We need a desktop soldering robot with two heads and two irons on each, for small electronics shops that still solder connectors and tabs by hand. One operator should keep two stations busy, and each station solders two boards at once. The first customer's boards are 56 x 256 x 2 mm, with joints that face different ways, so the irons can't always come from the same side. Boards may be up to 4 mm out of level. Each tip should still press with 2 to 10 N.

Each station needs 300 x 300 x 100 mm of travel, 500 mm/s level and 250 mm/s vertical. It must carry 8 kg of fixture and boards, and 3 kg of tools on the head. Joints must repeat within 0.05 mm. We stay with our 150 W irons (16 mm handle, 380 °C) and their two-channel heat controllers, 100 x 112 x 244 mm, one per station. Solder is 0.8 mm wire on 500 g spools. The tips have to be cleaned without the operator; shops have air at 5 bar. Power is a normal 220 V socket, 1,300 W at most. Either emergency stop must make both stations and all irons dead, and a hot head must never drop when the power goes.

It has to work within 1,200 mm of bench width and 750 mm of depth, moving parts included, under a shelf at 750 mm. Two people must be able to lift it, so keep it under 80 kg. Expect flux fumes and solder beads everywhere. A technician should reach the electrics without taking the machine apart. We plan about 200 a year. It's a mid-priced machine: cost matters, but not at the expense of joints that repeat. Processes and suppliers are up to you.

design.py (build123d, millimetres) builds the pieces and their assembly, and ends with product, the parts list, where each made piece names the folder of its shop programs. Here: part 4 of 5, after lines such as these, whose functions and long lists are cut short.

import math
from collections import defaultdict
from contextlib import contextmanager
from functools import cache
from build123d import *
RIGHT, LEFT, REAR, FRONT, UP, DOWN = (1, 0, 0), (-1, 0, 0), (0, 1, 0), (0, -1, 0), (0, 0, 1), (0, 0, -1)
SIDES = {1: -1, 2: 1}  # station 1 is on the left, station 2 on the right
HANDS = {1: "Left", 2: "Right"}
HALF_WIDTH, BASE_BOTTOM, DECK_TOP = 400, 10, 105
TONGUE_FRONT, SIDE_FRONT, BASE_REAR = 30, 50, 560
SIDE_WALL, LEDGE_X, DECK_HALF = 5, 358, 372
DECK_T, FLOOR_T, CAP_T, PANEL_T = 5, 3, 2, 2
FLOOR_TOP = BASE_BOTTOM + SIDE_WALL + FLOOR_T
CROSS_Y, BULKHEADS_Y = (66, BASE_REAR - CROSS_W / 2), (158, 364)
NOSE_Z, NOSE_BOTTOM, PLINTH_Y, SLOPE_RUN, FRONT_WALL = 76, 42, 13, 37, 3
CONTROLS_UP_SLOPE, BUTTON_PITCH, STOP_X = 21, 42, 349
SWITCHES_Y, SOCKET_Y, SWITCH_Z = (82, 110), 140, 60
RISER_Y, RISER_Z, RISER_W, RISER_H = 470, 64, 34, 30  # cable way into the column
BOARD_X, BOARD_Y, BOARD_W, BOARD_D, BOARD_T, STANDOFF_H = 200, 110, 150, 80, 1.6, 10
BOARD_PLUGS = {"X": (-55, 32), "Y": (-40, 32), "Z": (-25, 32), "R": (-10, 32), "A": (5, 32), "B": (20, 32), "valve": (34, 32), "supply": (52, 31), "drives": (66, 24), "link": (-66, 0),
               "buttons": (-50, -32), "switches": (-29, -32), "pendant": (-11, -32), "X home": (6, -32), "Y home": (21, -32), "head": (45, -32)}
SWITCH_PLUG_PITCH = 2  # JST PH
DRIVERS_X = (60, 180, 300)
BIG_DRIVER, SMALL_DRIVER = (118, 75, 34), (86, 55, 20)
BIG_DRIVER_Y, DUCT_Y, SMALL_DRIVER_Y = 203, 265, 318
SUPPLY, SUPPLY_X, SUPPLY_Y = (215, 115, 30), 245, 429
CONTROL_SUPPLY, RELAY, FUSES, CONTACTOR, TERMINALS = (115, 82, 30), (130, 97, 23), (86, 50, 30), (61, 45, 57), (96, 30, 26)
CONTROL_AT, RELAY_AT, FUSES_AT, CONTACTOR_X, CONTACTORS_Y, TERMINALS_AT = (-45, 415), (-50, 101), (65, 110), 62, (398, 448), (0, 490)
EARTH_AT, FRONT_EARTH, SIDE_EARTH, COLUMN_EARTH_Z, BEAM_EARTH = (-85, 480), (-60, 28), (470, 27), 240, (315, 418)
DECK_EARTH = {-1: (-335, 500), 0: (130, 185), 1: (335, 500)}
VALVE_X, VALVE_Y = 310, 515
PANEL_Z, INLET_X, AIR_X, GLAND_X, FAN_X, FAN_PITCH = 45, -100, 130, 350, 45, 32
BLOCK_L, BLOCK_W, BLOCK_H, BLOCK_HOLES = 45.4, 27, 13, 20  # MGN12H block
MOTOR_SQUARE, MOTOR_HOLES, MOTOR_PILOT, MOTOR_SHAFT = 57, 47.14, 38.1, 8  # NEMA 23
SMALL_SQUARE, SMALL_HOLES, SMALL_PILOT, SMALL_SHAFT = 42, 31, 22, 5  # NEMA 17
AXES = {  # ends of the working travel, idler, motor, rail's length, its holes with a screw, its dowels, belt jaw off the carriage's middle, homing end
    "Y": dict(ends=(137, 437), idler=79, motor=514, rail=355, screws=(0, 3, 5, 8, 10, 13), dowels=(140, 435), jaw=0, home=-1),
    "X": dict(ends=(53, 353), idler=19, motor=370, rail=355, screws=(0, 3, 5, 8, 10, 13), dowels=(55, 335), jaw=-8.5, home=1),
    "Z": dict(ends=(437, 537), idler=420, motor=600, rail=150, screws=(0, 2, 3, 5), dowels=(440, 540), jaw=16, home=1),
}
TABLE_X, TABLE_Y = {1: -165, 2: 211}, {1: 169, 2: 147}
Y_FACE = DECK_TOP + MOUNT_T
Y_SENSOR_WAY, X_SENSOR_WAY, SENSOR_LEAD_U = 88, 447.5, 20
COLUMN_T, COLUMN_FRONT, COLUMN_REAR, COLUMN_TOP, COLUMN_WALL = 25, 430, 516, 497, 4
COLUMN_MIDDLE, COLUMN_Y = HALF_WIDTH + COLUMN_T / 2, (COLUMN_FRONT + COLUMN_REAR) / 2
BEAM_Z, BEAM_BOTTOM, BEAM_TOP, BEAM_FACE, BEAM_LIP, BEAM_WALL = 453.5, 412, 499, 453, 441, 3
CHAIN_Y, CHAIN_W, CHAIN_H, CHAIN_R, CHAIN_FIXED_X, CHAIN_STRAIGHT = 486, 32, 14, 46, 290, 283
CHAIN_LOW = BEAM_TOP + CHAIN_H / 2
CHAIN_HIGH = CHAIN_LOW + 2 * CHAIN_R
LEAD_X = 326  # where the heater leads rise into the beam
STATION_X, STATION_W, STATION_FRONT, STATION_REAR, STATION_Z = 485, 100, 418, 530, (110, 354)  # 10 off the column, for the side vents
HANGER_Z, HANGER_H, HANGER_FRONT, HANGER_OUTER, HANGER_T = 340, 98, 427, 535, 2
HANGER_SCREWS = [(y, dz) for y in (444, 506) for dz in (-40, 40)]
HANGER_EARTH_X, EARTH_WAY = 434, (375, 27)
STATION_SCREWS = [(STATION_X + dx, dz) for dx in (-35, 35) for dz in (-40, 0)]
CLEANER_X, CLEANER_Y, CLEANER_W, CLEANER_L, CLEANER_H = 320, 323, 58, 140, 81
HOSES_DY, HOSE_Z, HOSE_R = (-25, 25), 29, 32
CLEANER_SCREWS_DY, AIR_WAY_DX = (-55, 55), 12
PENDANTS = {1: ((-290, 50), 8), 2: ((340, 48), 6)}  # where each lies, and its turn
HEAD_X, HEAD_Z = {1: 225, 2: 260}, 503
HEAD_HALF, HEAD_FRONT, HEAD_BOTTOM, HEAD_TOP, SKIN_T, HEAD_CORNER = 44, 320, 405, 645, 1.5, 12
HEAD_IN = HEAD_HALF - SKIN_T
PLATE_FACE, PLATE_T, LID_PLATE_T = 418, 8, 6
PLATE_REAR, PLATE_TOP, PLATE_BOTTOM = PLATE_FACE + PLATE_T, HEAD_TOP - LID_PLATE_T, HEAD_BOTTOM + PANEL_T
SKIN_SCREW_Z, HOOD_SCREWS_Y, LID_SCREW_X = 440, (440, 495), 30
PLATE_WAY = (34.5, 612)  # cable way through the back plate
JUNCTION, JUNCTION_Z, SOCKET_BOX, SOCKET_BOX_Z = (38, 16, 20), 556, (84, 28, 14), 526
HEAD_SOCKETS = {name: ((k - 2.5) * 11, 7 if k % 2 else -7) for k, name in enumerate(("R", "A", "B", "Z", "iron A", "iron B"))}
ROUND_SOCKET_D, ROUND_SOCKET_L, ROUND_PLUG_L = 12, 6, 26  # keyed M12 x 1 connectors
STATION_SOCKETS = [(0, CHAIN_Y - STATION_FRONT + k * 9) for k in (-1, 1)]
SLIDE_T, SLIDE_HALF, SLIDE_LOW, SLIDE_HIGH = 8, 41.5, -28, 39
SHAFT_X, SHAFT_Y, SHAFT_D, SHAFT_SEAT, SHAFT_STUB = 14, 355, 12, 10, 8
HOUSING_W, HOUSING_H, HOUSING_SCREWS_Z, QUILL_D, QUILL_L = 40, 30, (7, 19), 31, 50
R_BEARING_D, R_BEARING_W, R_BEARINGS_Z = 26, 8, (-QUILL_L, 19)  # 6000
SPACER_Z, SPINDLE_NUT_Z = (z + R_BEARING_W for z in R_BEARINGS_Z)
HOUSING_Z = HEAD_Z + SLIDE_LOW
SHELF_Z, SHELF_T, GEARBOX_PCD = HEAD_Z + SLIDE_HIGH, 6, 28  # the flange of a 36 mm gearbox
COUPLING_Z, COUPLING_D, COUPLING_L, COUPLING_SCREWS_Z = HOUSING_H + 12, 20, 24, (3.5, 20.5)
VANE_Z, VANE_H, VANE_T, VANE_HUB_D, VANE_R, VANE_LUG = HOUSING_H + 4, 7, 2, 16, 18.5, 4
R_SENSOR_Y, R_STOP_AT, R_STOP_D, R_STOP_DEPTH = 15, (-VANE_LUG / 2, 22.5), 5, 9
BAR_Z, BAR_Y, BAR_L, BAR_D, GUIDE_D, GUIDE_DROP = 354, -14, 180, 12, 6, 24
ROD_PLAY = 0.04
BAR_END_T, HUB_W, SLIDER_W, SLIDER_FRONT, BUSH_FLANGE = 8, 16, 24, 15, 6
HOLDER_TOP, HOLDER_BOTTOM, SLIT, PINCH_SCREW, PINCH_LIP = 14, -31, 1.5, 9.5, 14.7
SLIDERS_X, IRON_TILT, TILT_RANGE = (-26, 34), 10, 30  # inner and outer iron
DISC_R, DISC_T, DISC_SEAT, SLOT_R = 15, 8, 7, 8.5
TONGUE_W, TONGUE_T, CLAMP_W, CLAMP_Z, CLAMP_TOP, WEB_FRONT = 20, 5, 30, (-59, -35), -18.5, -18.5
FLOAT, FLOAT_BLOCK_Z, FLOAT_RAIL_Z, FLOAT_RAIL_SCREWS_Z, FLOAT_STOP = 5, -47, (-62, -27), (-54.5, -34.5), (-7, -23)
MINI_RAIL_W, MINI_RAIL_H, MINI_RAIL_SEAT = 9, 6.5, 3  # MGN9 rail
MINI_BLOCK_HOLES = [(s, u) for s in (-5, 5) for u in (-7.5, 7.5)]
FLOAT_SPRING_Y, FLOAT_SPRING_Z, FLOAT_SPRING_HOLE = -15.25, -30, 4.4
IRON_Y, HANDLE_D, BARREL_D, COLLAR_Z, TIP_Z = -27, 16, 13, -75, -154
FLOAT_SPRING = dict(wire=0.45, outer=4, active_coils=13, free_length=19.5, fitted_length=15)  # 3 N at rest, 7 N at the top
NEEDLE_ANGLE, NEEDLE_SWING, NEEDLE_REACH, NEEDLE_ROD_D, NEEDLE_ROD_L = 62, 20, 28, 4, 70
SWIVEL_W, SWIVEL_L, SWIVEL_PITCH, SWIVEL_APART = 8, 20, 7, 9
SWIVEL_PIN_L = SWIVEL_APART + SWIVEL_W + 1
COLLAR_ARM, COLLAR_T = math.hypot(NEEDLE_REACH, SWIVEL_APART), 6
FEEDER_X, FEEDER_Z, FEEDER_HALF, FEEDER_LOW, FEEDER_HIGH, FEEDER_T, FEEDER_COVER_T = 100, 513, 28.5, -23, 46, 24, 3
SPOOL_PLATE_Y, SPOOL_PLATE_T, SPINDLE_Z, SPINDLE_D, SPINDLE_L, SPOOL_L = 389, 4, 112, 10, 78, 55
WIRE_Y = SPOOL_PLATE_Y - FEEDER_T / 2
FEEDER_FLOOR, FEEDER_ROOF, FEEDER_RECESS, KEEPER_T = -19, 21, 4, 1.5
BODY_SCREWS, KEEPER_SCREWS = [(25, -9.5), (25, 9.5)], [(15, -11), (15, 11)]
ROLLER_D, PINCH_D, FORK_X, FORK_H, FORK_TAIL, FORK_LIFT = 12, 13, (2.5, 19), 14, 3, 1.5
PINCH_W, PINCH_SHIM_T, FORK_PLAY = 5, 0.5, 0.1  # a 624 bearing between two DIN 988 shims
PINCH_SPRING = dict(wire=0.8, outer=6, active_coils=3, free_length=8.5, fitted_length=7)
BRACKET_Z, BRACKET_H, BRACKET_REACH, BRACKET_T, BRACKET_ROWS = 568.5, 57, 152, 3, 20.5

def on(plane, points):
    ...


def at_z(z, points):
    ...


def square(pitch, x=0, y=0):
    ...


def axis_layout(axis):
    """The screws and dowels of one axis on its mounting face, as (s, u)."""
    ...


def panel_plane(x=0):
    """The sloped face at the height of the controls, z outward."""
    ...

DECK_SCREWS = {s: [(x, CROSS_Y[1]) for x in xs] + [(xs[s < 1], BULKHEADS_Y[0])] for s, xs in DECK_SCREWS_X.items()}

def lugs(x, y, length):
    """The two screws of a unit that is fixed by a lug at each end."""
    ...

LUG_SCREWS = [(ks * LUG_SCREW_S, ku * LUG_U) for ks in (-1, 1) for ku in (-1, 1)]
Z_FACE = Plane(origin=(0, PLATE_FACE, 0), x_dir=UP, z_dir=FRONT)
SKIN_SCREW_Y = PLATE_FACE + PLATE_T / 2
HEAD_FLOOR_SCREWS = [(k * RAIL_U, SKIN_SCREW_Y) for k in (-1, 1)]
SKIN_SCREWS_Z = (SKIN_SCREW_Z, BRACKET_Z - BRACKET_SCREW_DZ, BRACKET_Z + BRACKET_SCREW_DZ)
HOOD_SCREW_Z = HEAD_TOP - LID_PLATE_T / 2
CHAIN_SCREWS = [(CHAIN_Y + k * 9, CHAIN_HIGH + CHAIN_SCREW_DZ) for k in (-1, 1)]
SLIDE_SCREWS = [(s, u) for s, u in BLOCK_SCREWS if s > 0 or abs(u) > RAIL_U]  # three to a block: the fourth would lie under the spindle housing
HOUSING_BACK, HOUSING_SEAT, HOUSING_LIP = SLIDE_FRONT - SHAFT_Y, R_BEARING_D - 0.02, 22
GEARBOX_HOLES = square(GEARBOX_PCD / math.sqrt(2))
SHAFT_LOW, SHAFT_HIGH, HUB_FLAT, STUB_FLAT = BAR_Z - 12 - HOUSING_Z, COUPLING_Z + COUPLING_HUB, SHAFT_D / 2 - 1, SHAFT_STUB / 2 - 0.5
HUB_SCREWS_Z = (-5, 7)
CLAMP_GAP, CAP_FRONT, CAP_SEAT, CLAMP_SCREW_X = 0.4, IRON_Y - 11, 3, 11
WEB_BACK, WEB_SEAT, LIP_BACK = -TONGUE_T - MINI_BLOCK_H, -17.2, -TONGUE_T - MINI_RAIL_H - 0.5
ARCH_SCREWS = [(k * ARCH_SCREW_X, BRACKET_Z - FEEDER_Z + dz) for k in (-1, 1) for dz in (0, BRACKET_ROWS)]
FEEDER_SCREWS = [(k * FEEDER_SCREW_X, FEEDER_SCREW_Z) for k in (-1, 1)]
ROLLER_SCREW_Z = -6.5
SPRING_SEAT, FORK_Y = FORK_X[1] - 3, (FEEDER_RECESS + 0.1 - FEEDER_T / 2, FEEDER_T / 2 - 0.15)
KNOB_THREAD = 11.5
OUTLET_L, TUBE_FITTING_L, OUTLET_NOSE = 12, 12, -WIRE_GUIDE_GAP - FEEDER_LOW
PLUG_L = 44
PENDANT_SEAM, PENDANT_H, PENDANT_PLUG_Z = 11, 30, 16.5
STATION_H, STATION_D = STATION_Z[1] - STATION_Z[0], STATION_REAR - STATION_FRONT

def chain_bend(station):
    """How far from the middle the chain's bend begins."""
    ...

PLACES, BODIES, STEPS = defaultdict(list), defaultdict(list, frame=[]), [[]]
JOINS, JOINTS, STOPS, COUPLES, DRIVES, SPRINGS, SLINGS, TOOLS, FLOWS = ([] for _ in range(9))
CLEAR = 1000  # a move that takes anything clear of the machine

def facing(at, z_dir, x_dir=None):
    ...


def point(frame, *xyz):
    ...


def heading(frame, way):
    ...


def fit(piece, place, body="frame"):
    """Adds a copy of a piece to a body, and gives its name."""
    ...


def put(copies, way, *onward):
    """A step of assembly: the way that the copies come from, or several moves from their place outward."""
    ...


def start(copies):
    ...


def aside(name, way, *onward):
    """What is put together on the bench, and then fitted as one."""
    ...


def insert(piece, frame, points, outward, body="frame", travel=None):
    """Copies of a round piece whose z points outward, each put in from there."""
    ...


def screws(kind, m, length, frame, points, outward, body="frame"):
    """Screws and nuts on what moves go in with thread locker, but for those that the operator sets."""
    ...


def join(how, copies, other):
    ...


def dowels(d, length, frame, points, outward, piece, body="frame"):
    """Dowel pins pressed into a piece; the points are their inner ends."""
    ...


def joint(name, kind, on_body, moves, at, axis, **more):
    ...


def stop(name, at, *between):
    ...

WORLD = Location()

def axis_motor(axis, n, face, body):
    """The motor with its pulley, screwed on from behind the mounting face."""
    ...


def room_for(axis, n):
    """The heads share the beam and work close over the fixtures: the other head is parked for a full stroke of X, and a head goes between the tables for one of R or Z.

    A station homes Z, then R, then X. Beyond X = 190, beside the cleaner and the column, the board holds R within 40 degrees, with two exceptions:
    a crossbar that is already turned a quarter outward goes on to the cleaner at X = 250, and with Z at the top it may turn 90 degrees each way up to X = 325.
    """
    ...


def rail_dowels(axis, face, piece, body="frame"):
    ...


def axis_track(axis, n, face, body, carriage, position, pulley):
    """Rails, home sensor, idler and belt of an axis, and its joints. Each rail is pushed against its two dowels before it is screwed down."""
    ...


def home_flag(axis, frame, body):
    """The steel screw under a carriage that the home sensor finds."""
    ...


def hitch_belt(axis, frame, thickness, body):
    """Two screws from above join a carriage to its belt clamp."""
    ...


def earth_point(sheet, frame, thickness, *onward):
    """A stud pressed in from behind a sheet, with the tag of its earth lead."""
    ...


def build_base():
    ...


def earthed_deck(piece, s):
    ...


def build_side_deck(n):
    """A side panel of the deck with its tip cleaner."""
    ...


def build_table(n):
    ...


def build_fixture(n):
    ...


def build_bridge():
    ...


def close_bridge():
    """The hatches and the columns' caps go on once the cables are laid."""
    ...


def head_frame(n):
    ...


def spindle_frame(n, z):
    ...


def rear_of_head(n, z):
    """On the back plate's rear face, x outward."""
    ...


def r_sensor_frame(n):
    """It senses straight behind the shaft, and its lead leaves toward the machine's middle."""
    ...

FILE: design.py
def build_head(n):
    head, body, slide, spindle = head_frame(n), f"head {n}", f"slide {n}", f"spindle {n}"
    face = head * Z_FACE.location
    with aside(f"back plate {n}", FRONT):
        rail_dowels("Z", face, start(fit("Back plate", head, body)), body)
        pulley, plugs = axis_motor("Z", n, face, body), []
        for piece, z, size, sockets in (("Junction block", JUNCTION_Z, JUNCTION, [(0, 0)]), ("Socket box", SOCKET_BOX_Z, SOCKET_BOX, HEAD_SOCKETS.values())):
            box = rear_of_head(n, z)
            put(fit(piece, box, body), REAR)
            screws("Cap", 3, 6, box, at_z(2, lugs(0, 0, size[0])), UP, body)
            plugs += [point(box, *p) for p in at_z(size[2], sockets)]
    screws("Sunk", 4, 16, head, [(s, PLATE_FACE, BEAM_Z + u) for s, u in LUG_SCREWS], FRONT, body)
    axis_track("Z", n, face, body, slide, HEAD_Z, pulley)

    carriage, housing, shelf = face * Pos(HEAD_Z, 0, 0), spindle_frame(n, HOUSING_Z), spindle_frame(n, SHELF_Z)
    with aside(f"Z{n} slide", FRONT):
        start(fit("Z slide", carriage, slide))
        home_flag("Z", carriage, slide)
        with aside(f"housing {n}", FRONT):
            seat, rings = start(fit("Spindle housing", housing, slide)), []
            dowels(R_STOP_D, 20, housing, [(*R_STOP_AT, HOUSING_H - R_STOP_DEPTH)], UP, seat, slide)
            for z, way in zip(R_BEARINGS_Z, (DOWN, UP)):
                if rings:
                    put(fit("Bearing spacer", housing * Pos(0, 0, SPACER_Z), spindle), UP)
                outer, inner = put([fit("Spindle bearing outer ring", housing * Pos(0, 0, z), slide), fit("Spindle bearing inner ring", housing * Pos(0, 0, z), spindle)], way)
                join("press", outer, seat)
                rings.append(inner)
            shaft = put(fit("Tool shaft", housing, spindle), DOWN)
            join("press", rings, shaft)
            insert("Spindle nut", housing, [(0, 0, SPINDLE_NUT_Z)], UP, spindle)
            sensor = r_sensor_frame(n)
            put(fit("Home sensor", sensor, slide), UP)
            screws("Cap", 3, 8, sensor, [(0, 0, 4)], UP, slide)
            put(fit("Home vane", housing * Pos(0, 0, VANE_Z), spindle), UP)
            screws("Set", 4, 4, housing, [(-STUB_FLAT - 4, 0, VANE_Z + VANE_H / 2)], LEFT, spindle)
        screws("Sunk", 4, 16, housing, [(k * SHAFT_X, HOUSING_BACK + SLIDE_T, z) for k in (-1, 1) for z in HOUSING_SCREWS_Z], REAR, slide)
    hitch_belt("Z", carriage, SLIDE_T, slide)
    put([fit("Cap screw M3x8", carriage * Pos(s, u, BLOCK_H + SLIDE_T - 3), slide) for s, u in SLIDE_SCREWS], (0, -12, 0), (0, 0, CLEAR))
    put(fit("Coupling", housing * Pos(0, 0, COUPLING_Z), spindle), UP)
    with aside(f"R{n} motor", (0, 0, 25), (0, -CLEAR, 0)):
        start(fit("Motor shelf", shelf, slide))
        flange = shelf * Pos(0, 0, SHELF_T) * Rot(180, 0, 90)
        motor = put([fit("Gear motor", flange, slide), fit("Gear motor shaft", flange, spindle)], UP)
        screws("Cap", 3, 10, shelf, at_z(0, GEARBOX_HOLES), DOWN, slide)
    screws("Cap", 4, 14, shelf, [(k * SHAFT_X, HOUSING_BACK + SLIDE_T / 2, SHELF_T) for k in (-1, 1)], UP, slide)
    screws("Set", 3, 6, housing, [(-STUB_FLAT - 6, 0, COUPLING_Z + z) for z in COUPLING_SCREWS_Z], LEFT, spindle)
    joint(f"R{n}", "hinge", slide, spindle, point(housing, 0, 0, 0), UP, range=[-165, 165], **room_for("R", n))
    DRIVES.append({"joint": f"R{n}", "by": motor, "rated": 0.9, "peak": 1.8, "speed": 180})  # the limits of the gearbox; 900 rpm at the motor
    TOOLS.append({"on": shaft, "at": point(spindle_frame(n, BAR_Z), 0, BAR_Y - SLIDER_FRONT + IRON_Y, TIP_Z), "payload_kg": 3})

    put(fit("Head floor", head * Pos(0, 0, HEAD_BOTTOM + PANEL_T / 2) * Rot(0, 90 - 90 * SIDES[n], 0), body), (0, 0, -70), (0, -CLEAR, 0))
    screws("Button", 3, 8, head, at_z(HEAD_BOTTOM, HEAD_FLOOR_SCREWS), DOWN, body)
    lid = head * Pos(0, 0, PLATE_TOP)
    put(fit("Head lid", lid, body), UP)
    screws("Sunk", 4, 12, lid, [(k * LID_SCREW_X, SKIN_SCREW_Y, LID_PLATE_T) for k in (-1, 1)], UP, body)
    insert("Round plug", WORLD, plugs, REAR, body)
    inward = (-SIDES[n], 0, 0)
    with aside(f"hood {n}", REAR):
        hood = start(fit("Motor hood", head, body))
        nuts = insert("Clinch nut M3", head, on(Plane.YZ.offset(-SIDES[n] * HEAD_IN), CHAIN_SCREWS), (SIDES[n], 0, 0), body, 20)
        join("press", nuts, hood)
    put(fit("Head cover", head, body), FRONT)
    for k in (-1, 1):
        screws("Button", 3, 8, head, [(k * HEAD_HALF, y, HOOD_SCREW_Z) for y in HOOD_SCREWS_Y], (k, 0, 0), body)
        screws("Button", 4, 8, head, [(k * HEAD_HALF, SKIN_SCREW_Y, SKIN_SCREW_Z)], (k, 0, 0), body)
    track = Pos(0, CHAIN_Y, CHAIN_LOW) * Rot(0, 0, 90 - 90 * SIDES[n])
    chain = put(fit(f"{HANDS[n]} drag chain", track), REAR)
    screws("Cap", 3, 8, track, [(CHAIN_FIXED_X + 5, k * (CHAIN_W / 2 + 4), 1.5 - CHAIN_H / 2) for k in (-1, 1)], UP)
    screws("Cap", 3, 6, head, on(Plane.YZ.offset(-SIDES[n] * (HEAD_HALF + 2)), CHAIN_SCREWS), inward, body)
    SLINGS.append([chain, "frame", body])


def feed_name(n, k):
    """A is the inner feeder and iron of a head, B the outer one."""
    return f"{n}{'B' if k == SIDES[n] else 'A'}"


def feeder_frame(n, k):
    return head_frame(n) * Pos(k * FEEDER_X, WIRE_Y, FEEDER_Z)


def build_feeder(n, k):
    head, body, name = head_frame(n), f"head {n}", feed_name(n, k)
    square_on = feeder_frame(n, k)
    frame, outward = square_on * Rot(0, 0, 90 - 90 * k), (k, 0, 0)
    roller, pinch, gap, back = f"feed {name}", f"pinch {name}", f"wire gap {name}", FEEDER_T / 2 + SPOOL_PLATE_T
    with aside(f"feeder {name}", FRONT):
        start(fit("Spool plate", square_on * Pos(0, back - SPOOL_PLATE_T / 2, 0) * Rot(0, 0, 90 - 90 * k), body))
        shaft = square_on * facing((-k * ROLLER_D / 2, back, 0), FRONT, RIGHT)
        motor = put([fit("Feed motor", shaft, body), fit("Feed motor shaft", shaft, roller)], REAR)
        screws("Cap", 3, 8, shaft, at_z(SPOOL_PLATE_T, square(SMALL_HOLES)), UP, body)
        wheel = put(fit("Feed roller", shaft * Pos(0, 0, back), roller), FRONT)
        screws("Set", 3, 4, shaft, [(0, ROLLER_D / 2, back + ROLLER_SCREW_Z)], REAR, roller)
        with aside(f"feeder body {name}", FRONT):
            case = start(fit("Feeder body", frame, body))
            join("press", put(fit("Wire outlet", frame * Pos(0, 0, FEEDER_LOW), body), DOWN), case)
            insert("Tube fitting", frame, [(0, 0, FEEDER_LOW - OUTLET_L)], DOWN, body)
            join("press", put(fit("Wire inlet", frame, body), UP), case)
            insert("Wire sensor", frame, [(0, 0, FEEDER_HIGH)], UP, body)
        screws("Cap", 3, 10, square_on, [(k * x, back, z) for x, z in BODY_SCREWS], REAR, body)
        with aside(f"fork {name}", FRONT):
            fork = start(fit("Pinch fork", square_on * Rot(0, 90 - 90 * k, 0), gap))
            axle = square_on * facing((k * PINCH_D / 2, 0, 0), FRONT)
            bearing = axle * Pos(0, 0, -PINCH_W / 2)
            put(fit("Pinch shim", bearing * Pos(0, 0, -PINCH_SHIM_T), gap), UP)
            outer, inner = put([fit("Pinch bearing outer ring", bearing, pinch), fit("Pinch bearing inner ring", bearing, gap)], UP)
            put(fit("Pinch shim", bearing * Pos(0, 0, PINCH_W), gap), UP)
            pin = put(fit("Pinch pin", axle * Pos(0, 0, -8.5), gap), FRONT)
            join("press", [fork, inner], pin)
            coil, = insert("Pinch spring", frame, [(SPRING_SEAT, 0, 0)], RIGHT, gap)
        keeper = square_on * facing((0, FEEDER_RECESS - FEEDER_T / 2, 0), FRONT, outward)
        put(fit("Fork keeper", keeper, body), FRONT)
        screws("Button", 3, 8, keeper, at_z(KEEPER_T, KEEPER_SCREWS), UP, body)
        with aside(f"knob {name}", outward):
            start(fit("Pressure knob", frame * facing((SPRING_SEAT + PINCH_SPRING["fitted_length"] + KNOB_THREAD, 0, 0), LEFT), body))
            put(fit("Knob nut", frame * facing((FEEDER_HALF, 0, 0), RIGHT), body), (-k, 0, 0))
        cover = square_on * facing((0, -FEEDER_T / 2, 0), FRONT, RIGHT)
        put(fit("Feeder cover", cover, body), FRONT)
        screws("Sunk", 3, 8, cover, at_z(FEEDER_COVER_T, FEEDER_SCREWS), UP, body)
        spindle = square_on * facing((0, FEEDER_T / 2, SPINDLE_Z), FRONT, RIGHT)
        put(fit("Spool spindle", spindle, body), FRONT)
        screws("Cap", 5, 12, spindle, [(0, 0, -SPOOL_PLATE_T)], DOWN, body)
        if (n, k) == (2, 1):
            put([fit(piece, spindle * Pos(0, 0, 0.5), "spool") for piece in ("Spool", "Solder wire")], FRONT)
            joint("spool", "hinge", body, "spool", point(spindle, 0, 0, SPOOL_L / 2), REAR)
        collar = spindle * Pos(0, 0, SPOOL_L + 1)
        put(fit("Spool collar", collar, body), FRONT)
        screws("Set", 3, 3, collar, [(0, SPINDLE_D / 2 + 3, 4)], REAR, body)
        put(fit("Feeder bracket", head * Pos(0, 0, BRACKET_Z) * Rot(0, 90 - 90 * k, 0), body), REAR)
        screws("Cap", 3, 6, square_on, [(x, back + BRACKET_T, z) for x, z in ARCH_SCREWS], REAR, body)
    screws("Button", 4, 10, head, [(k * (HEAD_HALF + BRACKET_T), SKIN_SCREW_Y, z) for z in SKIN_SCREWS_Z[1:]], outward, body)
    joint(roller, "hinge", body, roller, point(shaft, 0, 0, back), (0, k, 0))
    joint(gap, "slide", body, gap, point(axle, 0, 0, 0), outward, range=[0, FORK_LIFT])
    joint(pinch, "hinge", gap, pinch, point(axle, 0, 0, 0), (0, k, 0))
    stop(gap, 0, outer, wheel)
    stop(gap, FORK_LIFT, fork, case)
    SPRINGS.append({"copy": coil, "from": [gap, point(frame, SPRING_SEAT, 0, 0)], "to": [body, point(frame, SPRING_SEAT + PINCH_SPRING["fitted_length"], 0, 0)]})
    COUPLES.append({"follows": pinch, "drive": roller, "between": [outer, wheel], "friction": True})  # in use the wire lies between them and lifts the fork
    DRIVES.append({"joint": roller, "by": motor, "rated": 0.2, "peak": 0.28, "speed": 480})  # 50 mm of wire a second


def slider_x(n, k):
    return SIDES[n] * SLIDERS_X[k == SIDES[n]]


def arm_frame(n, k):
    return spindle_frame(n, BAR_Z) * Pos(slider_x(n, k), BAR_Y - SLIDER_FRONT, 0) * Rot(0, SIDES[n] * IRON_TILT, 0)


def wire_plane(n, k):
    """On the iron's axis, x toward its wire needle."""
    return arm_frame(n, k) * Pos(0, IRON_Y, 0) * Rot(0, 0, 90 + SIDES[n] * (90 + NEEDLE_SWING))


def needle_frame(n, k):
    return wire_plane(n, k) * Pos(0, 0, TIP_Z) * Rot(0, NEEDLE_ANGLE, 0)


SLIDER_TRAVEL = (HUB_W / 2 + SLIDER_W / 2, BAR_L / 2 - BAR_END_T - BUSH_FLANGE - SLIDER_W / 2)


def build_needle(n, k, body):
    plane, aside_y, tilt = wire_plane(n, k), -SIDES[n] * SWIVEL_APART, math.radians(NEEDLE_ANGLE)
    pin_x = NEEDLE_REACH + SWIVEL_PITCH
    pin_z = TIP_Z + pin_x / math.tan(tilt) + SWIVEL_PITCH / math.sin(tilt)
    collar = plane * Pos(0, 0, COLLAR_Z) * Rot(0, 0, math.degrees(math.atan2(aside_y, NEEDLE_REACH)))
    down, grip = heading(plane, DOWN), SWIVEL_PITCH / 2 + (NEEDLE_ROD_D - ROD_PLAY) / 2 + 6
    put(fit("Needle collar", collar, body), down)
    screws("Cap", 3, 6, collar, [(ROD_PLAY / 2 - BARREL_D / 2 - 6, 0, 0)], LEFT, body)
    put(fit("Tip sleeve", plane, body), down)
    put(fit("Needle rod", plane * Pos(NEEDLE_REACH, aside_y, pin_z - 6), body), down)
    screws("Cap", 3, 6, collar, [(COLLAR_ARM + grip - SWIVEL_PITCH / 2, 0, 0)], RIGHT, body)
    upper = plane * Pos(pin_x - SWIVEL_PITCH / 2, aside_y, pin_z)
    lower = plane * Pos(pin_x, 0, pin_z) * Rot(0, NEEDLE_ANGLE - 180, 0) * Pos(-SWIVEL_PITCH / 2, 0, 0)
    with aside(f"swivel {feed_name(n, k)}", down):
        start(fit("Swivel pin", plane * facing((pin_x, aside_y / 2 - SWIVEL_PIN_L / 2, pin_z), REAR), body))
        for swivel, way in ((upper, -SIDES[n]), (lower, SIDES[n])):
            put(fit("Swivel", swivel, body), heading(plane, (0, way, 0)))
            screws("Cap", 3, 6, swivel, [(grip, 0, 0)], RIGHT, body)
        screws("Cap", 3, 6, upper, [(-grip, 0, 0)], LEFT, body)
        put(fit("Wire needle", needle_frame(n, k), body), heading(needle_frame(n, k), UP))
        screws("Cap", 3, 6, lower, [(-grip, 0, 0)], LEFT, body)


def build_holder(n, k, hub, cross_rod):
    name, other, s = feed_name(n, k), feed_name(n, -k), SIDES[n]
    slider_body, arm_body, iron_body = f"slider {name}", f"arm {name}", f"iron {name}"
    slider, arm = spindle_frame(n, BAR_Z) * Pos(slider_x(n, k), BAR_Y, 0), arm_frame(n, k)
    guide, iron, up = arm * facing((0, -TONGUE_T, 0), FRONT, UP), arm * Pos(0, IRON_Y, 0), heading(arm, UP)
    with aside(f"holder {name}", (k * (BAR_L / 2 + SLIDER_W - abs(slider_x(n, k))), 0, 0), (0, -CLEAR, 0)):
        carrier = start(fit("Slider", slider, slider_body))
        bush = put(fit("Slider bush", slider * facing((k * SLIDER_W / 2, 0, -GUIDE_DROP), (-k, 0, 0)), slider_body), (k, 0, 0))
        join("press", bush, carrier)
        screws("Cap", 4, 16, slider, [(0, PINCH_SCREW, HOLDER_TOP - 4)], UP, slider_body)
        plate = put(fit("Tilt arm", arm, arm_body), FRONT)
        screws("Cap", 4, 14, slider, [(0, -SLIDER_FRONT - DISC_SEAT, 0)], FRONT, slider_body)
        locks = screws("Cap", 3, 14, slider, [(j * SLOT_R, -SLIDER_FRONT - DISC_SEAT, 0) for j in (-1, 1)], FRONT, slider_body)
        runner = put([fit("Float rail", guide, arm_body), fit("Float block", guide * Pos(FLOAT_BLOCK_Z, 0, 0), iron_body)], FRONT)[1]
        screws("Cap", 3, 8, guide, [(z, 0, MINI_RAIL_SEAT) for z in FLOAT_RAIL_SCREWS_Z], UP, arm_body)
        coil = put(fit("Float spring", arm * Pos(0, FLOAT_SPRING_Y, FLOAT_SPRING_Z), arm_body), heading(arm, (0, 0, -7.5)), (0, -CLEAR, 0))
        jaw = put(fit("Iron clamp", arm, iron_body), heading(arm, (0, 0, -3.5)), (0, -CLEAR, 0))
        for step in STEPS[-1][-3:]:  # the block, whose balls are retained, is slid down for these
            step["aside"] = {runner: heading(arm, (0, 0, -26))}
        screws("Cap", 3, 5, arm, [(u, WEB_SEAT, FLOAT_BLOCK_Z + dz) for dz, u in MINI_BLOCK_HOLES], FRONT, iron_body)
        pins = [screws("Cap", 3, 8, arm, [(j * CLAMP_W / 2, *FLOAT_STOP)], (j, 0, 0), iron_body)[0] for j in (-1, 1)]
        handle = put([fit(piece, iron, iron_body) for piece in ("Iron handle", "Iron barrel", "Iron tip")], FRONT)[0]
        cap = put(fit("Clamp cap", arm, iron_body), FRONT)
        screws("Cap", 3, 14, arm, [(j * CLAMP_SCREW_X, CAP_FRONT + CAP_SEAT, FLOAT_BLOCK_Z) for j in (-1, 1)], FRONT, iron_body)
        join("clamp", [jaw, cap], handle)
        build_needle(n, k, iron_body)
    spread = {f"spacing {feed_name(n, j)}": SLIDER_TRAVEL[1] - abs(slider_x(n, j)) for j in (-1, 1)}
    travel, swing = [x - abs(slider_x(n, k)) for x in SLIDER_TRAVEL], [j * TILT_RANGE - s * IRON_TILT for j in (-1, 1)]
    joint(f"spacing {name}", "slide", f"spindle {n}", slider_body, point(slider, 0, 0, 0), (k, 0, 0), range=travel, holds_by=[carrier, cross_rod],
          after={f"spacing {other}": spread[f"spacing {other}"]})
    joint(f"tilt {name}", "hinge", slider_body, arm_body, point(arm, 0, 0, 0), REAR, range=swing, holds_by=[locks[0], plate],
          after=spread | {f"tilt {other}": k * TILT_RANGE - s * IRON_TILT})
    joint(f"float {name}", "slide", arm_body, iron_body, point(guide, FLOAT_BLOCK_Z, 0, MINI_RAIL_H), up, range=[0, FLOAT])
    stop(f"spacing {name}", travel[0], carrier, hub)
    for at in swing:
        stop(f"tilt {name}", at, plate, locks[0])
    stop(f"float {name}", 0, pins[0], plate)
    stop(f"float {name}", FLOAT, jaw, plate)
    SPRINGS.append({"copy": coil, "from": [iron_body, point(arm, 0, FLOAT_SPRING_Y, FLOAT_SPRING_Z)], "to": [arm_body, point(arm, 0, FLOAT_SPRING_Y, FLOAT_SPRING_Z + FLOAT_SPRING["fitted_length"])]})
    return f"spacing {name}", travel[1], bush


def build_crossbar(n):
    bar, body = spindle_frame(n, BAR_Z), f"spindle {n}"
    with aside(f"crossbar {n}", (0, 0, -28), (0, -CLEAR, 0)):
        hub = start(fit("Hub", bar, body))
        rods = [put(fit(piece, bar * facing((-BAR_L / 2, BAR_Y, z), RIGHT), body), LEFT) for piece, z in (("Cross rod", 0), ("Guide rod", -GUIDE_DROP))]
        screws("Cap", 4, 16, bar, [(0, BAR_Y - PINCH_SCREW, HOLDER_TOP - 4)], UP, body)
        join("clamp", hub, rods[0])
    screws("Set", 5, 6, bar, [(0, HUB_FLAT + 6, z) for z in HUB_SCREWS_Z], REAR, body)
    for k in (-1, 1):
        outer_stop = build_holder(n, k, hub, rods[0])
        end = bar * Pos(k * (BAR_L - BAR_END_T) / 2, BAR_Y, 0)
        stop(*outer_stop, put(fit("Bar end", end, body), (k * 12, 0, 0), (0, -CLEAR, 0)))
        screws("Cap", 3, 5, end, [(0, (ROD_PLAY - BAR_D) / 2 - 5, 0)], FRONT, body)
        screws("Cap", 3, 8, end, [(0, (ROD_PLAY - GUIDE_D) / 2 - 8, -GUIDE_DROP)], FRONT, body)


def build_station(n):
    """The heat controller on its hanger, and the teach pendant."""
    s = SIDES[n]
    case = Pos(s * STATION_X, STATION_FRONT, STATION_Z[0])
    front = case * facing((0, 0, 0), FRONT, RIGHT)
    with aside(f"hanger {n}", (s, 0, 0)):
        hanger = start(fit("Hanger", Pos(0, 0, HANGER_Z) * Rot(0, 90 - 90 * s, 0)))
        earth_point(hanger, facing((s * HANGER_EARTH_X, STATION_REAR, HANGER_Z), REAR), HANGER_T)
    screws("Button", 4, 6, WORLD, [(s * (HALF_WIDTH + COLUMN_T + HANGER_T), y, HANGER_Z + dz) for y, dz in HANGER_SCREWS], (s, 0, 0))
    put([fit("Heat controller", case), fit("Controller front", front * Pos(0, STATION_H / 2, 0)), fit("Controller display", front * Pos(0, 188, 1)),
         *(fit("Controller key", front * Pos(k * 16.5, 155, 1)) for k in (-1, 0, 1)), fit("Controller switch", front * Pos(24, 90, 1))], FRONT)
    screws("Button", 4, 8, WORLD, [(s * x, STATION_REAR + HANGER_T, HANGER_Z + dz) for x, dz in STATION_SCREWS], REAR)
    insert("Round plug", case, at_z(STATION_H, STATION_SOCKETS), UP, travel=ROUND_SOCKET_L + 1)
    pendant = pendant_frame(n)
    top = pendant * Pos(0, 0, PENDANT_H)
    parts = put([fit("Pendant back", pendant), fit("Pendant front", pendant), fit("Pendant display", top * Pos(0, 147, 0)), fit("Number keys", top * Pos(-6.3, 40, 0)),
                 fit("Edit keys", top * Pos(19, 40, 0)), fit("Jog keys", top * Pos(-6.3, 82, 0)), fit("Run keys", top * Pos(21, 87, 0)), fit("Menu keys", top * Pos(0, 110, 0)),
                 fit("Pendant plug", pendant * facing((0, 4, PENDANT_PLUG_Z), FRONT, RIGHT))], (0, 0, 1), (s * 90, 0, 0), (0, 0, CLEAR))
    join("rests", parts[0], f"{HANDS[n]} deck-1")


def pendant_frame(n):
    return Pos(*PENDANTS[n][0], DECK_TOP) * Rot(0, 0, PENDANTS[n][1])


BOARD_Z = FLOOR_TOP - FLOOR_T + STANDOFF_H


def build_machine():
    build_base()
    for n in SIDES:
        build_table(n)
        build_fixture(n)
    build_bridge()
    for n in SIDES:
        build_head(n)
    close_bridge()
    for n in SIDES:
        build_side_deck(n)
        build_feeder(n, -1)
        build_feeder(n, 1)
        build_crossbar(n)
    for n in SIDES:
        build_station(n)
    with aside("middle deck", (0, 0, DECK_T + 2.5), (0, 160, 0), (0, 0, 10), (0, CLEAR, 0)):
        earthed_deck("Middle deck", 0)
    screws("Sunk", 4, 12, WORLD, at_z(DECK_TOP, DECK_SCREWS[0]), UP)


# ---------------------------------------------------------------- cables and tubes

# Rails and what hangs on them:
#   220 V, 6 A    fused, switched and filtered inlet -> terminal block -> control supply, and through two contactors in series -> two drive supplies and two heat controllers (2 x 150 W each)
#   earth         terminal block -> floor, front member, sides, three deck panels, columns, beam and hangers, each at a stud or screw of its own
#   24 V, 10.4 A  each station's drive supply -> its six drivers and nothing else, in 2.5 and 1.5 mm2, which bear all that the supply gives
#   24 V, 2.2 A   control supply -> fuse block -> five 1 A branches: left board, right board, fans, stop circuit, brakes; 1.7 A in all
#   stop circuit  two channels of the safety relay run through both stops. A stop opens its instant contact, and 0.3 s later drops both contactors, so that drives and irons are dead.
#                 Releasing the stop starts nothing: the innermost button of a station resets the relay, and only if the mirror contacts show both contactors open
#   Z brake (0.2 A)          instant contact -> DC OK contact of the station's drive supply -> the board's drives plug -> head cable -> junction block. No driver's capacitors lie on this line:
#                            at a stop or a power cut the brake sets and the board ramps the axes down while the motors still hold. After a reset the board waits for the start button, and then homes
#   5 V, 0.5 A    regulator on each station board -> processor, step and direction inputs of the drivers, pendant
#   Y, X, Z motors (3 A)     an axis driver each (4.2 A); the Y cable stays in the base, X and Z rise through the column, Z goes on through the drag chain to a plug on the head's socket box
#   R and feed motors (1 A)  a small driver each (2.2 A), through the column and the drag chain to their plugs on the socket box
#   link                     each board tells the other where its head is, and they keep the heads 320 apart; the fenders meet at 310
#   Z and R home sensors, two wire sensors   junction block -> plug -> head cable -> board inputs; X and Y home sensors go straight to the board
#   buttons, rocker switches, pendant socket, air valve (0.2 A)   their plugs on the board
#   irons (150 W, with thermocouple)   socket box -> plug -> drag chain and beam -> plug on a channel of the heat controller
CABLES = []
BLACK, GREY, ORANGE, CLEAR_TUBE, BLUE = "black rubber", "grey plastic", "#c8651e plastic", "#e8e6dc plastic", "#2f7fd0 plastic"
RED, EARTH = "#c02020 plastic", "#b8c820 plastic"


def cable(d, finish, *runs, radius=0):
    """Each run is a body and corner points on it. A corner is rounded to its fourth number or the given radius, and to three diameters at least."""
    corners = [(body, Vector(*p[:3])) for body, *points in runs for p in points]
    radii = [max(*p[3:], radius, 3.3 * d) for _, *points in runs for p in points]
    legs = [b[1] - a[1] for a, b in zip(corners, corners[1:])]
    halves = [0, *(math.tan(math.radians(a.get_angle(b)) / 2) for a, b in zip(legs, legs[1:])), 0]
    through = [(*corners[0], legs[0])]
    for k in range(1, len(legs)):
        room = min(legs[j].length / max(halves[j] + halves[j + 1], 1e-9) for j in (k - 1, k))
        cut = min(radii[k], room) * halves[k]
        (body, corner), before, after = corners[k], legs[k - 1].normalized(), legs[k].normalized()
        through += [(body, corner - before * cut, before), (body, corner + after * cut, after)]
    through.append((*corners[-1], legs[-1]))
    kept = [p for p, q in zip(through, through[1:]) if (p[1] - q[1]).length > 0.5] + through[-1:]
    CABLES.append({"d": d, "finish": finish, "through": [[body, [round(v, 2) for v in at], [round(v, 3) for v in way.normalized()]] for body, at, way in kept]})


def from_board(n, plug, z, dx=0):
    """Up from a plug of the station board."""
    x, y = SIDES[n] * BOARD_X + BOARD_PLUGS[plug][0] + dx, BOARD_Y + BOARD_PLUGS[plug][1]
    return [(x, y, BOARD_Z + BOARD_T), (x, y, z)]


BIG_FACE, SMALL_FACE = BIG_DRIVER_Y + BIG_DRIVER[1] / 2, SMALL_DRIVER_Y - SMALL_DRIVER[1] / 2
DRIVER_OF = {"Y": (0, True), "Z": (1, True), "X": (2, True), "R": (0, False), "A": (1, False), "B": (2, False)}  # place in the row, and whether it is a big one
TRUNK_Z = 62


def from_top(unit_at, size, dx, dy, z):
    """Up from a terminal on top of a unit on the floor."""
    return [(unit_at[0] + dx, unit_at[1] + dy, FLOOR_TOP + size[2]), (unit_at[0] + dx, unit_at[1] + dy, z)]


def past_bulkhead(n, plug, z):
    """Up from a plug on the rear edge of the station board, and square through the window behind it."""
    rise = from_board(n, plug, z)
    return [*rise, (rise[0][0], BULKHEADS_Y[0] + 20, z)]


def wire_control():
    (rx, ry), face = RELAY_AT, CONTACTOR[1] / 2
    cable(3, RED, ("frame", *from_top(CONTROL_AT, CONTROL_SUPPLY, 46, -30, 59), (30, 180, 59), *from_top(FUSES_AT, FUSES, -30, 18, 59)[::-1]))
    cable(3, RED, ("frame", (FUSES_AT[0] + 8 - FUSES[0] / 2, FUSES_AT[1], 32), (rx + RELAY[0] / 2 - 8, FUSES_AT[1], 32)))
    cable(3, RED, ("frame", *from_top(RELAY_AT, RELAY, 42, 38, 64), (rx + 42, 320, 64), (48, 345, 64), (48, CONTACTORS_Y[0] - face, 64)))
    cable(3, RED, ("frame", (48, CONTACTORS_Y[0] + face, 64), (48, CONTACTORS_Y[1] - face, 64)))
    behind = lambda s, dx: [(x + dx, y + dy, z - dz) for x, y, z in [point(panel_plane(s * STOP_X).location, 0, 0, -FRONT_WALL - 38)] for dy, dz in ((0, 0), (14, 18))]
    cable(4, RED, ("frame", *behind(-1, 6), (-300, 48, 30), (300, 48, 30), *behind(1, -6)[::-1]))
    for n, s in SIDES.items():
        supply, reset = (s * SUPPLY_X, SUPPLY_Y), [point(panel_plane(s * BUTTON_PITCH - 3).location, 0, 0, -depth) for depth in (30, 44)]
        cable(4, RED, ("frame", *behind(s, s * 6), (s * 310, 62, 30), (rx + s * (RELAY[0] / 2 - 8), 62, 30)))
        cable(2.5, RED, ("frame", *reset, *from_top(RELAY_AT, RELAY, 25 + s * 20, -20, 54)[::-1]))
        cable(3, RED, ("frame", *from_top(FUSES_AT, FUSES, 12 + s * 10, 0, 72), *from_board(n, "supply", 72)[::-1]))
        cable(2.5, BLACK, ("frame", *from_top(FUSES_AT, FUSES, s * 3 - 17, 18, 70), (26 + s * 3, 200, 70), (26 + s * 3, 510, 70), (s * (FAN_X + 16), 530, 62), (s * (FAN_X + 16), BASE_REAR - 10, 59)))
        cable(2.5, RED, ("frame", *from_top(RELAY_AT, RELAY, 14 + s * 6, 38, 59), (rx + 14 + s * 6, 325, 56), (s * 230, 335, 54), (s * 230, 352, 58), *from_top(supply, SUPPLY, -s * 15, -42, 58)[::-1]))
        cable(2.5, RED, ("frame", *from_top(supply, SUPPLY, 0, -42, 58), (supply[0], 340, 58), *past_bulkhead(n, "drives", 58)[::-1]))


def wire_earth():
    x, y = TERMINALS_AT
    up = lambda dx, z: from_top(TERMINALS_AT, TERMINALS, dx, 0, z)
    tag_z, rear = DECK_TOP - DECK_T - 1.6, COLUMN_REAR + 1.6
    cable(3, EARTH, ("frame", (x - 40, EARTH_AT[1], 26), (EARTH_AT[0] + 24, EARTH_AT[1], 26), (EARTH_AT[0] + 4.5, EARTH_AT[1], FLOOR_TOP + 1.6)))
    (fx, fy), (mx, my), (bx, bz), ledge = FRONT_EARTH, DECK_EARTH[0], BEAM_EARTH, BASE_BOTTOM + SIDE_WALL + 1.6
    cable(3, EARTH, ("frame", *up(-18, 70), (-18, 110, 70), (-18, 55, 52), (-18, fy, 32), (-36, fy, ledge), (fx + 4.5, fy, ledge)))
    cable(3, EARTH, ("frame", *up(10, 70), (10, 330, 70), (-50, 260, 82), (90, my, 90), (mx - 4.5, my, tag_z)), radius=25)
    cable(3, EARTH, ("frame", (COLUMN_MIDDLE + 3.2, rear, COLUMN_EARTH_Z + 3.2), (420, 520, 262), (420, 520, 392), (bx, 520, 392), (bx, rear, bz - 4.5)))
    for s in (-1, 1):
        (dx, dy), way_x, way_z, tag = DECK_EARTH[s], s * EARTH_WAY[0], EARTH_WAY[1], (s * HANGER_EARTH_X, STATION_REAR + HANGER_T + 1.6)
        cable(3, EARTH, ("frame", *up(s * 34, 84), (s * 120, 470, 84), (s * 265, 410, 84), (s * 275, dy, 90), (dx - s * 4.5, dy, tag_z)), radius=25)
        cable(3, EARTH, ("frame", (x + s * 20, y + 15, 23), (x + s * 20, 530, 23), (s * 350, 530, 23), (s * 385, 495, 25), (s * (HALF_WIDTH - SIDE_WALL - 1.6), SIDE_EARTH[0] + 4.5, SIDE_EARTH[1])))
        cable(3, EARTH, ("frame", (x + s * 32, y + 15, way_z), (x + s * 32, 545, way_z), (way_x, 545, way_z), (way_x, 574, way_z), (way_x, 574, 90), (s * COLUMN_MIDDLE, 545, 140),
                         (s * COLUMN_MIDDLE, rear, 200), (s * COLUMN_MIDDLE, rear, COLUMN_EARTH_Z - 4.5)))
        cable(3, EARTH, ("frame", (s * COLUMN_MIDDLE, rear, COLUMN_EARTH_Z + 4.5), (s * COLUMN_MIDDLE, rear, 254), (s * COLUMN_MIDDLE, tag[1], 268), (*tag, 290), (*tag, HANGER_Z - 4.5)))

def wire_mains():
    (x, y), (front, rear), face = TERMINALS_AT, CONTACTORS_Y, CONTACTOR[1] / 2
    cable(6, BLACK, ("frame", (INLET_X, BASE_REAR + PANEL_T - 35, PANEL_Z + 3), (INLET_X, y, PANEL_Z + 3), (x - 65, y, 36), (x - 40, y, 36)))
    cable(5, BLACK, ("frame", (x - 25, y - 15, 34), (x - 25, CONTROL_AT[1] + CONTROL_SUPPLY[1] / 2, 34)))
    cable(6, BLACK, ("frame", (x + 40, y + 4, 36), (CONTACTOR_X, y + 4, 36), (CONTACTOR_X, rear + face, 36)))
    cable(6, BLACK, ("frame", (CONTACTOR_X, rear - face, 36), (CONTACTOR_X, front + face, 36)))
    for s in (-1, 1):
        switched = CONTACTOR_X + s * face
        cable(5, BLACK, ("frame", (switched, front, 54), (s * 102, front, 54), (s * 122, front, 36), (s * (SUPPLY_X - SUPPLY[0] / 2), front, 36)))
        cable(6, BLACK, ("frame", (switched, front + 14, 54), (s * 118, front + 14, 54), (s * 118, 495, 36), (s * 240, 495, 36), (s * 264, 515, 47), (s * 274, 532, 47), (s * GLAND_X, 532, PANEL_Z),
                         (s * GLAND_X, 605, PANEL_Z), (s * STATION_X, 605, 150), (s * STATION_X, STATION_REAR, 150)))
    port = (AIR_X, BASE_REAR + PANEL_T - 16, PANEL_Z)
    cable(6, BLUE, ("frame", port, (AIR_X, VALVE_Y, PANEL_Z), (170, VALVE_Y, 38), (VALVE_X - 22, VALVE_Y, 38)))
    cable(6, BLUE, ("frame", (VALVE_X - 22, VALVE_Y + 7, 33), (22 - VALVE_X, VALVE_Y + 7, 33)))


def wire_base(n):
    s = SIDES[n]
    xs = [s * x for x in DRIVERS_X]
    feed = from_top((s * SUPPLY_X, SUPPLY_Y), SUPPLY, -s * 103, -36, 68)
    cable(6, RED, ("frame", *feed, (s * 140, 296, 68), (s * 140, DUCT_Y - 5, 44), (s * 140, BIG_FACE, 44)))
    for x in xs:
        cable(5, RED, ("frame", (x, BIG_FACE, 30), (x, SMALL_FACE, 30)))
    for a, b in zip(xs, xs[1:]):
        cable(5, RED, ("frame", (a + s * 40, BIG_FACE, 28), (a + s * 40, DUCT_Y - 4, 28), (b - s * 20, DUCT_Y - 4, 28), (b - s * 20, BIG_FACE, 28)))
    for k, (plug, (place, big)) in enumerate(DRIVER_OF.items()):
        y, top = (BIG_FACE - 6, BIG_DRIVER[2]) if big else (SMALL_FACE + 6, SMALL_DRIVER[2])
        z = TRUNK_Z + 2.6 * (k % 3)
        cable(2.5, GREY, ("frame", *past_bulkhead(n, plug, z), (xs[place] - s * 30, y, z), (xs[place] - s * 30, y, FLOOR_TOP + top)))
    cable(2.5, BLACK, ("frame", *past_bulkhead(n, "valve", 70), (s * 262, 345, 70), (s * 262, 400, 70), (s * (VALVE_X - 22), 470, 66), (s * (VALVE_X - 16), VALVE_Y - 12, 58)))
    for k in range(1, 6):
        back = [point(panel_plane(s * k * BUTTON_PITCH).location, 0, 0, -depth) for depth in (30, 48)]
        cable(2.5, GREY, ("frame", *from_board(n, "buttons", 44, s * (k - 3) * 2.5), *back[::-1]))
    for k, y in enumerate(SWITCHES_Y):
        for z, pin in ((SWITCH_Z + 4, k), (SWITCH_Z - 4, k + 2)):
            cable(1.5, GREY, ("frame", *from_board(n, "switches", z, SWITCH_PLUG_PITCH * (pin - 1.5)), (s * 345, y, z), (s * (HALF_WIDTH - 24), y, z)))
    cable(3, GREY, ("frame", *from_board(n, "pendant", SWITCH_Z + 6), (s * 350, SOCKET_Y, SWITCH_Z), (s * (HALF_WIDTH - 10), SOCKET_Y, SWITCH_Z)))
    x, sensor_y = TABLE_X[n] - SENSOR_LEAD_U, axis_layout("Y")["sensor"][0][0] - 4
    cable(2.5, BLACK, ("frame", *from_board(n, "Y home", 60), (x, Y_SENSOR_WAY, 84), (x, Y_SENSOR_WAY, Y_FACE + 4), (x, sensor_y, Y_FACE + 4)))
    motor_y = AXES["Y"]["motor"] - MOTOR_SQUARE / 2
    cable(4, BLACK, ("frame", (xs[0] + s * 20, BIG_FACE, 46), (xs[0] + s * 20, DUCT_Y + 4, 46), (s * 120, DUCT_Y + 4, 46), (s * 120, 300, 46),
                     (TABLE_X[n], 345, 60), (TABLE_X[n], motor_y, 60)))
    for dy, dx, z in zip(HOSES_DY, (14, 0), (52, 59)):
        x = s * (CLEANER_X + AIR_WAY_DX)
        cable(6, BLUE, ("frame", (x, CLEANER_Y + dy, DECK_TOP - 12), (x, CLEANER_Y + dy, z), (s * (VALVE_X + dx), 460, z), (s * (VALVE_X + dx), VALVE_Y - 12, z)))
    plug, side = pendant_frame(n) * Pos(0, 4 - PLUG_L, PENDANT_PLUG_Z), s * (HALF_WIDTH + 3.5 + PLUG_L)
    drop = point(plug, 0, -30, 0)
    cable(5, ORANGE, ("frame", point(plug, 0, 0, 0), drop, (drop[0], drop[1] + 6, 2.5), (s * 415, -14, 2.5), (side + s * 32, SOCKET_Y, 2.5), (side + s * 24, SOCKET_Y, SWITCH_Z), (side, SOCKET_Y, SWITCH_Z)), radius=24)


def up_the_column(n, lane):
    """Along the side of the base, through the riser and up inside the column."""
    s, y, z = SIDES[n], RISER_Y + 4.3 * (lane - 3), RISER_Z - 9
    return [(s * (378 - 2 * lane), 330, 50 + 4.2 * (lane % 3)), (s * (378 - 2 * lane), y, z), (s * COLUMN_MIDDLE, y, z), (s * COLUMN_MIDDLE, y, 130)]


def over_the_motor(n, dy):
    s = SIDES[n]
    return [(s * (COLUMN_MIDDLE + 1.5), CHAIN_Y + dy, 430), (s * (COLUMN_MIDDLE + 1.5), CHAIN_Y + dy, 489)]


def through_chain(n, dy, dr):
    """The runs in the drag chain, dr outside its middle line."""
    s, y, reach = SIDES[n], CHAIN_Y + dy, chain_bend(n) - CHAIN_R - dr
    return [(s * (CHAIN_FIXED_X - 5), y, CHAIN_LOW - dr), (s * reach, y, CHAIN_LOW - dr, CHAIN_R + dr)], [(s * reach, y, CHAIN_HIGH + dr, CHAIN_R + dr), (s * (HEAD_X[n] - HEAD_HALF - 30), y, CHAIN_HIGH + dr)]


def from_driver(n, name, lane):
    s, (place, big) = SIDES[n], DRIVER_OF[name]
    x, y, z = s * (DRIVERS_X[place] + 20), DUCT_Y + 4.2 * (lane - 3), 34 + 4.2 * (lane % 2) * big
    return [(x, BIG_FACE if big else SMALL_FACE, z), (x, y, z), (s * (378 - 2 * lane), y, 42)]


def wire_head(n):
    s, head, slide = SIDES[n], f"head {n}", f"slide {n}"
    at = lambda x, y, z: (s * (HEAD_X[n] + x), y, z)  # x outward from the head's middle
    gap, side = -35.5, MOTOR_SQUARE / 2
    motor_x = AXES["X"]["motor"] - side
    cable(4, BLACK, ("frame", *from_driver(n, "X", 0), *up_the_column(n, 0), *over_the_motor(n, -11), (s * 312, CHAIN_Y - 11, 489), (s * 312, CHAIN_Y - 11, BEAM_Z), (s * motor_x, CHAIN_Y - 11, BEAM_Z)))
    y, z = X_SENSOR_WAY, BEAM_Z + s * SENSOR_LEAD_U
    cable(2.5, BLACK, ("frame", *from_board(n, "X home", 52), (s * 366, 120, 52), *up_the_column(n, 6), (s * COLUMN_MIDDLE, y, 360), (s * COLUMN_MIDDLE, y, z), (s * (axis_layout("X")["sensor"][0][0] + 4), y, z)))
    box = rear_of_head(n, SOCKET_BOX_Z)

    def to_plug(name, y, dr):
        """From the chain's end down beside the Z motor, and into a plug from behind."""
        frame, socket = (rear_of_head(n, JUNCTION_Z), (0, 0, JUNCTION[2])) if name == "head" else (box, (*HEAD_SOCKETS[name], SOCKET_BOX[2]))
        return [at(gap, y, CHAIN_HIGH + dr), at(gap, y, 566), *(point(frame * Pos(socket), 0, 0, ROUND_PLUG_L + out) for out in (26, 0))]

    for lane, name in enumerate(("R", "A", "B", "Z", "head"), 1):
        dy = 4.4 * lane - 11
        source = [*from_board(n, "head", 57), (s * 368, 128, 56)] if name == "head" else from_driver(n, name, lane)
        low, high = through_chain(n, dy - 2.2, 2.4)
        cable(4, BLACK, ("frame", *source, *up_the_column(n, lane), *over_the_motor(n, dy), (s * 362, CHAIN_Y + dy, 489), (s * 325, CHAIN_Y + dy - 2.2, CHAIN_LOW - 2.4), *low),
              (head, *high, *to_plug(name, CHAIN_Y + dy - 2.2, 2.4)))

    # What rides on the Z slide hangs in loops that are deeper than its stroke
    (way_x, way_z), box_y, box_top, box_end = PLATE_WAY, PLATE_REAR + 8, SOCKET_BOX_Z + SOCKET_BOX[1] / 2, SOCKET_BOX[0] / 2 - 8
    cable(4, BLACK, (head, at(15.5, box_y, box_top), at(15.5, box_y, AXES["Z"]["motor"] - side)))
    cable(4, BLACK, (head, at(-26, box_y, box_top), at(-26, box_y, 560), at(-38, 446, 580), at(-way_x, 446, way_z + 2), at(-way_x, 385, way_z + 2), at(-way_x, 385, 520)),
          (slide, at(-30, SHAFT_Y - 8, 520), at(-30, SHAFT_Y - 8, SHELF_Z + 46), at(SHAFT_X - SMALL_SQUARE / 2, SHAFT_Y - 8, SHELF_Z + 46)))
    to_junction = lambda k, dx: [at(k * way_x + dx, 400, way_z - 2.3), at(k * way_x + dx, 441 + dx, way_z - 2.3), at(k * way_x + dx, 441 + dx, JUNCTION_Z + 3), at(k * 11, 441 + dx, JUNCTION_Z + 3)]
    lead = point(r_sensor_frame(n), 0, 5, 4)
    cable(2.5, BLACK, (slide, lead, at(-16, lead[1], lead[2]), at(-18, 352, lead[2] - 20), at(-18, 352, 455)), (head, at(-24, 391, 455), at(-24, 391, 580), *to_junction(-1, 1.4)))
    centre, z_sensor = s * HEAD_X[n], axis_layout("Z")["sensor"][0][0] + 4
    cable(2.5, BLACK, (head, (centre - 33, PLATE_FACE - 4, z_sensor), (centre - 33, PLATE_FACE - 4, 583), *to_junction(-s, -1.4)))
    cable(2.5, BLACK, (head, at(0, box_y, JUNCTION_Z + JUNCTION[1] / 2), at(0, box_y, AXES["Z"]["motor"] - side)))
    for k in (-1, 1):
        x, out = centre + k * FEEDER_X, k * s
        motor_side = FEEDER_X - ROLLER_D / 2 - SMALL_SQUARE / 2
        cable(4, BLACK, (head, *(at(out * dx, y, SOCKET_BOX_Z + 2) for dx, y in ((box_end, box_y + 1), (58, box_y + 1), (58, 408), (motor_side, 408)))))
        cable(2.5, BLACK, (head, (x, WIRE_Y + 6.5, BRACKET_Z), (x, 410, BRACKET_Z), at(out * 60, 443, 541), at(out * 40, 443, 541), at(out * 26, 443, 551), at(out * 11, 443, 551)))

        name, iron = f"iron {feed_name(n, k)}", arm_frame(n, k) * Pos(0, IRON_Y, 0)
        dy, shift, plug = k * 10.5, 2.4 * out, (s * STATION_X, STATION_FRONT + STATION_SOCKETS[k > 0][1])
        low, high = through_chain(n, dy, -2.4)
        cable(4.5, BLACK, ("frame", (*plug, STATION_Z[1] + ROUND_PLUG_L), (*plug, 400), *((s * x, y + k * 4, 400) for x, y in ((440, 526), (395, 526), (350, CHAIN_Y), (LEAD_X, CHAIN_Y))), (s * LEAD_X, CHAIN_Y + k * 4, 440), (s * LEAD_X, CHAIN_Y + dy, CHAIN_LOW + 2.4), *low),
              (head, *high, *to_plug(f"iron {name[-1]}", CHAIN_Y + dy, -2.4)))

        # Leads and feed tubes hang in loops that allow the whole turn of R at the bottom of Z
        hang = [(52, 400, 430), (112, 335, 385), (124, 268, 372), (78, 240, 388)] if s > 0 else [(52, 405, 462), (168, 335, 430), (152, 280, 388), (88, 258, 380)]
        cable(4.5, BLACK, (head, at(box_end, box_y + shift, 516), at(52, box_y + shift, 516), at(52, 416 + shift, 498), *((*at(hx, hy + shift, hz - shift), 40) for hx, hy, hz in hang[:2])),
              (name, *((*at(hx, hy + shift, hz - shift), 40) for hx, hy, hz in hang[2:]), point(iron, 0, 0, 28), point(iron, 0, 0, 2)))
        needle = needle_frame(n, k)
        outlet = [(x, WIRE_Y, FEEDER_Z + FEEDER_LOW - OUTLET_L - TUBE_FITTING_L), (x, WIRE_Y, 405)]
        sweep = [at(138, 400, 290), at(160, 300, 272), at(60, 252, 310), at(-45, 252, 326)] if k == s else [at(-50, 455, 324), at(-120, 460, 279), at(-185, 345, 290)]
        cable(4, CLEAR_TUBE, (head, *outlet, *sweep[:2]), (name, *sweep[2:], point(needle, 0, 0, 120 if k == s else 160), point(needle, 0, 0, 62)), radius=60)


def wire_machine():
    wire_mains()
    wire_earth()
    wire_control()
    cable(2.5, GREY, ("frame", *from_board(1, "link", 76), *from_board(2, "link", 76)[::-1]))
    for n in SIDES:
        wire_base(n)
        wire_head(n)
    wire = feeder_frame(2, 1)
    cable(0.8, "tin", ("head 2", point(wire, 27, -12, SPINDLE_Z), point(wire, 27, -12, SPINDLE_Z - 18), point(wire, 0, 0, FEEDER_HIGH + 24), point(wire, 0, 0, FEEDER_HIGH + 11)), radius=15)


# ---------------------------------------------------------------- the list of pieces

SILVER, WHITE, GOLD, DARK = "#c4c6cb anodised aluminium", "#e6e4dc paint", "#b8801f anodised aluminium", "#141414 plastic"
EXTRUDED, PLATE, SHEET = "aluminium 6063-T6", "aluminium 6061-T6", "aluminium 5052-H32"


def thread(male, d, pitch, a, b):
    return {"male": male, "d": d, "pitch": pitch, "from": list(a), "to": list(b)}


def male(d, pitch, z0, z1):
    return [thread(True, d, pitch, (0, 0, z0), (0, 0, z1))]


def female(d, pitch, points, z0, z1):
    return [thread(False, d, pitch, (x, y, z0), (x, y, z1)) for x, y in points]


def socket_threads(points, z):
    return [thread(True, ROUND_SOCKET_D, 1, (x, y, z), (x, y, z + ROUND_SOCKET_L)) for x, y in points]


def made(material, finish, *names):
    return {name: {"folder": name.lower().replace(" ", "_"), "material": material, "finish": finish} for name in names}


def unit(name, finish, material, grams, **more):
    return {"bought": name, "finish": finish, "material": material, "grams": grams, **more}
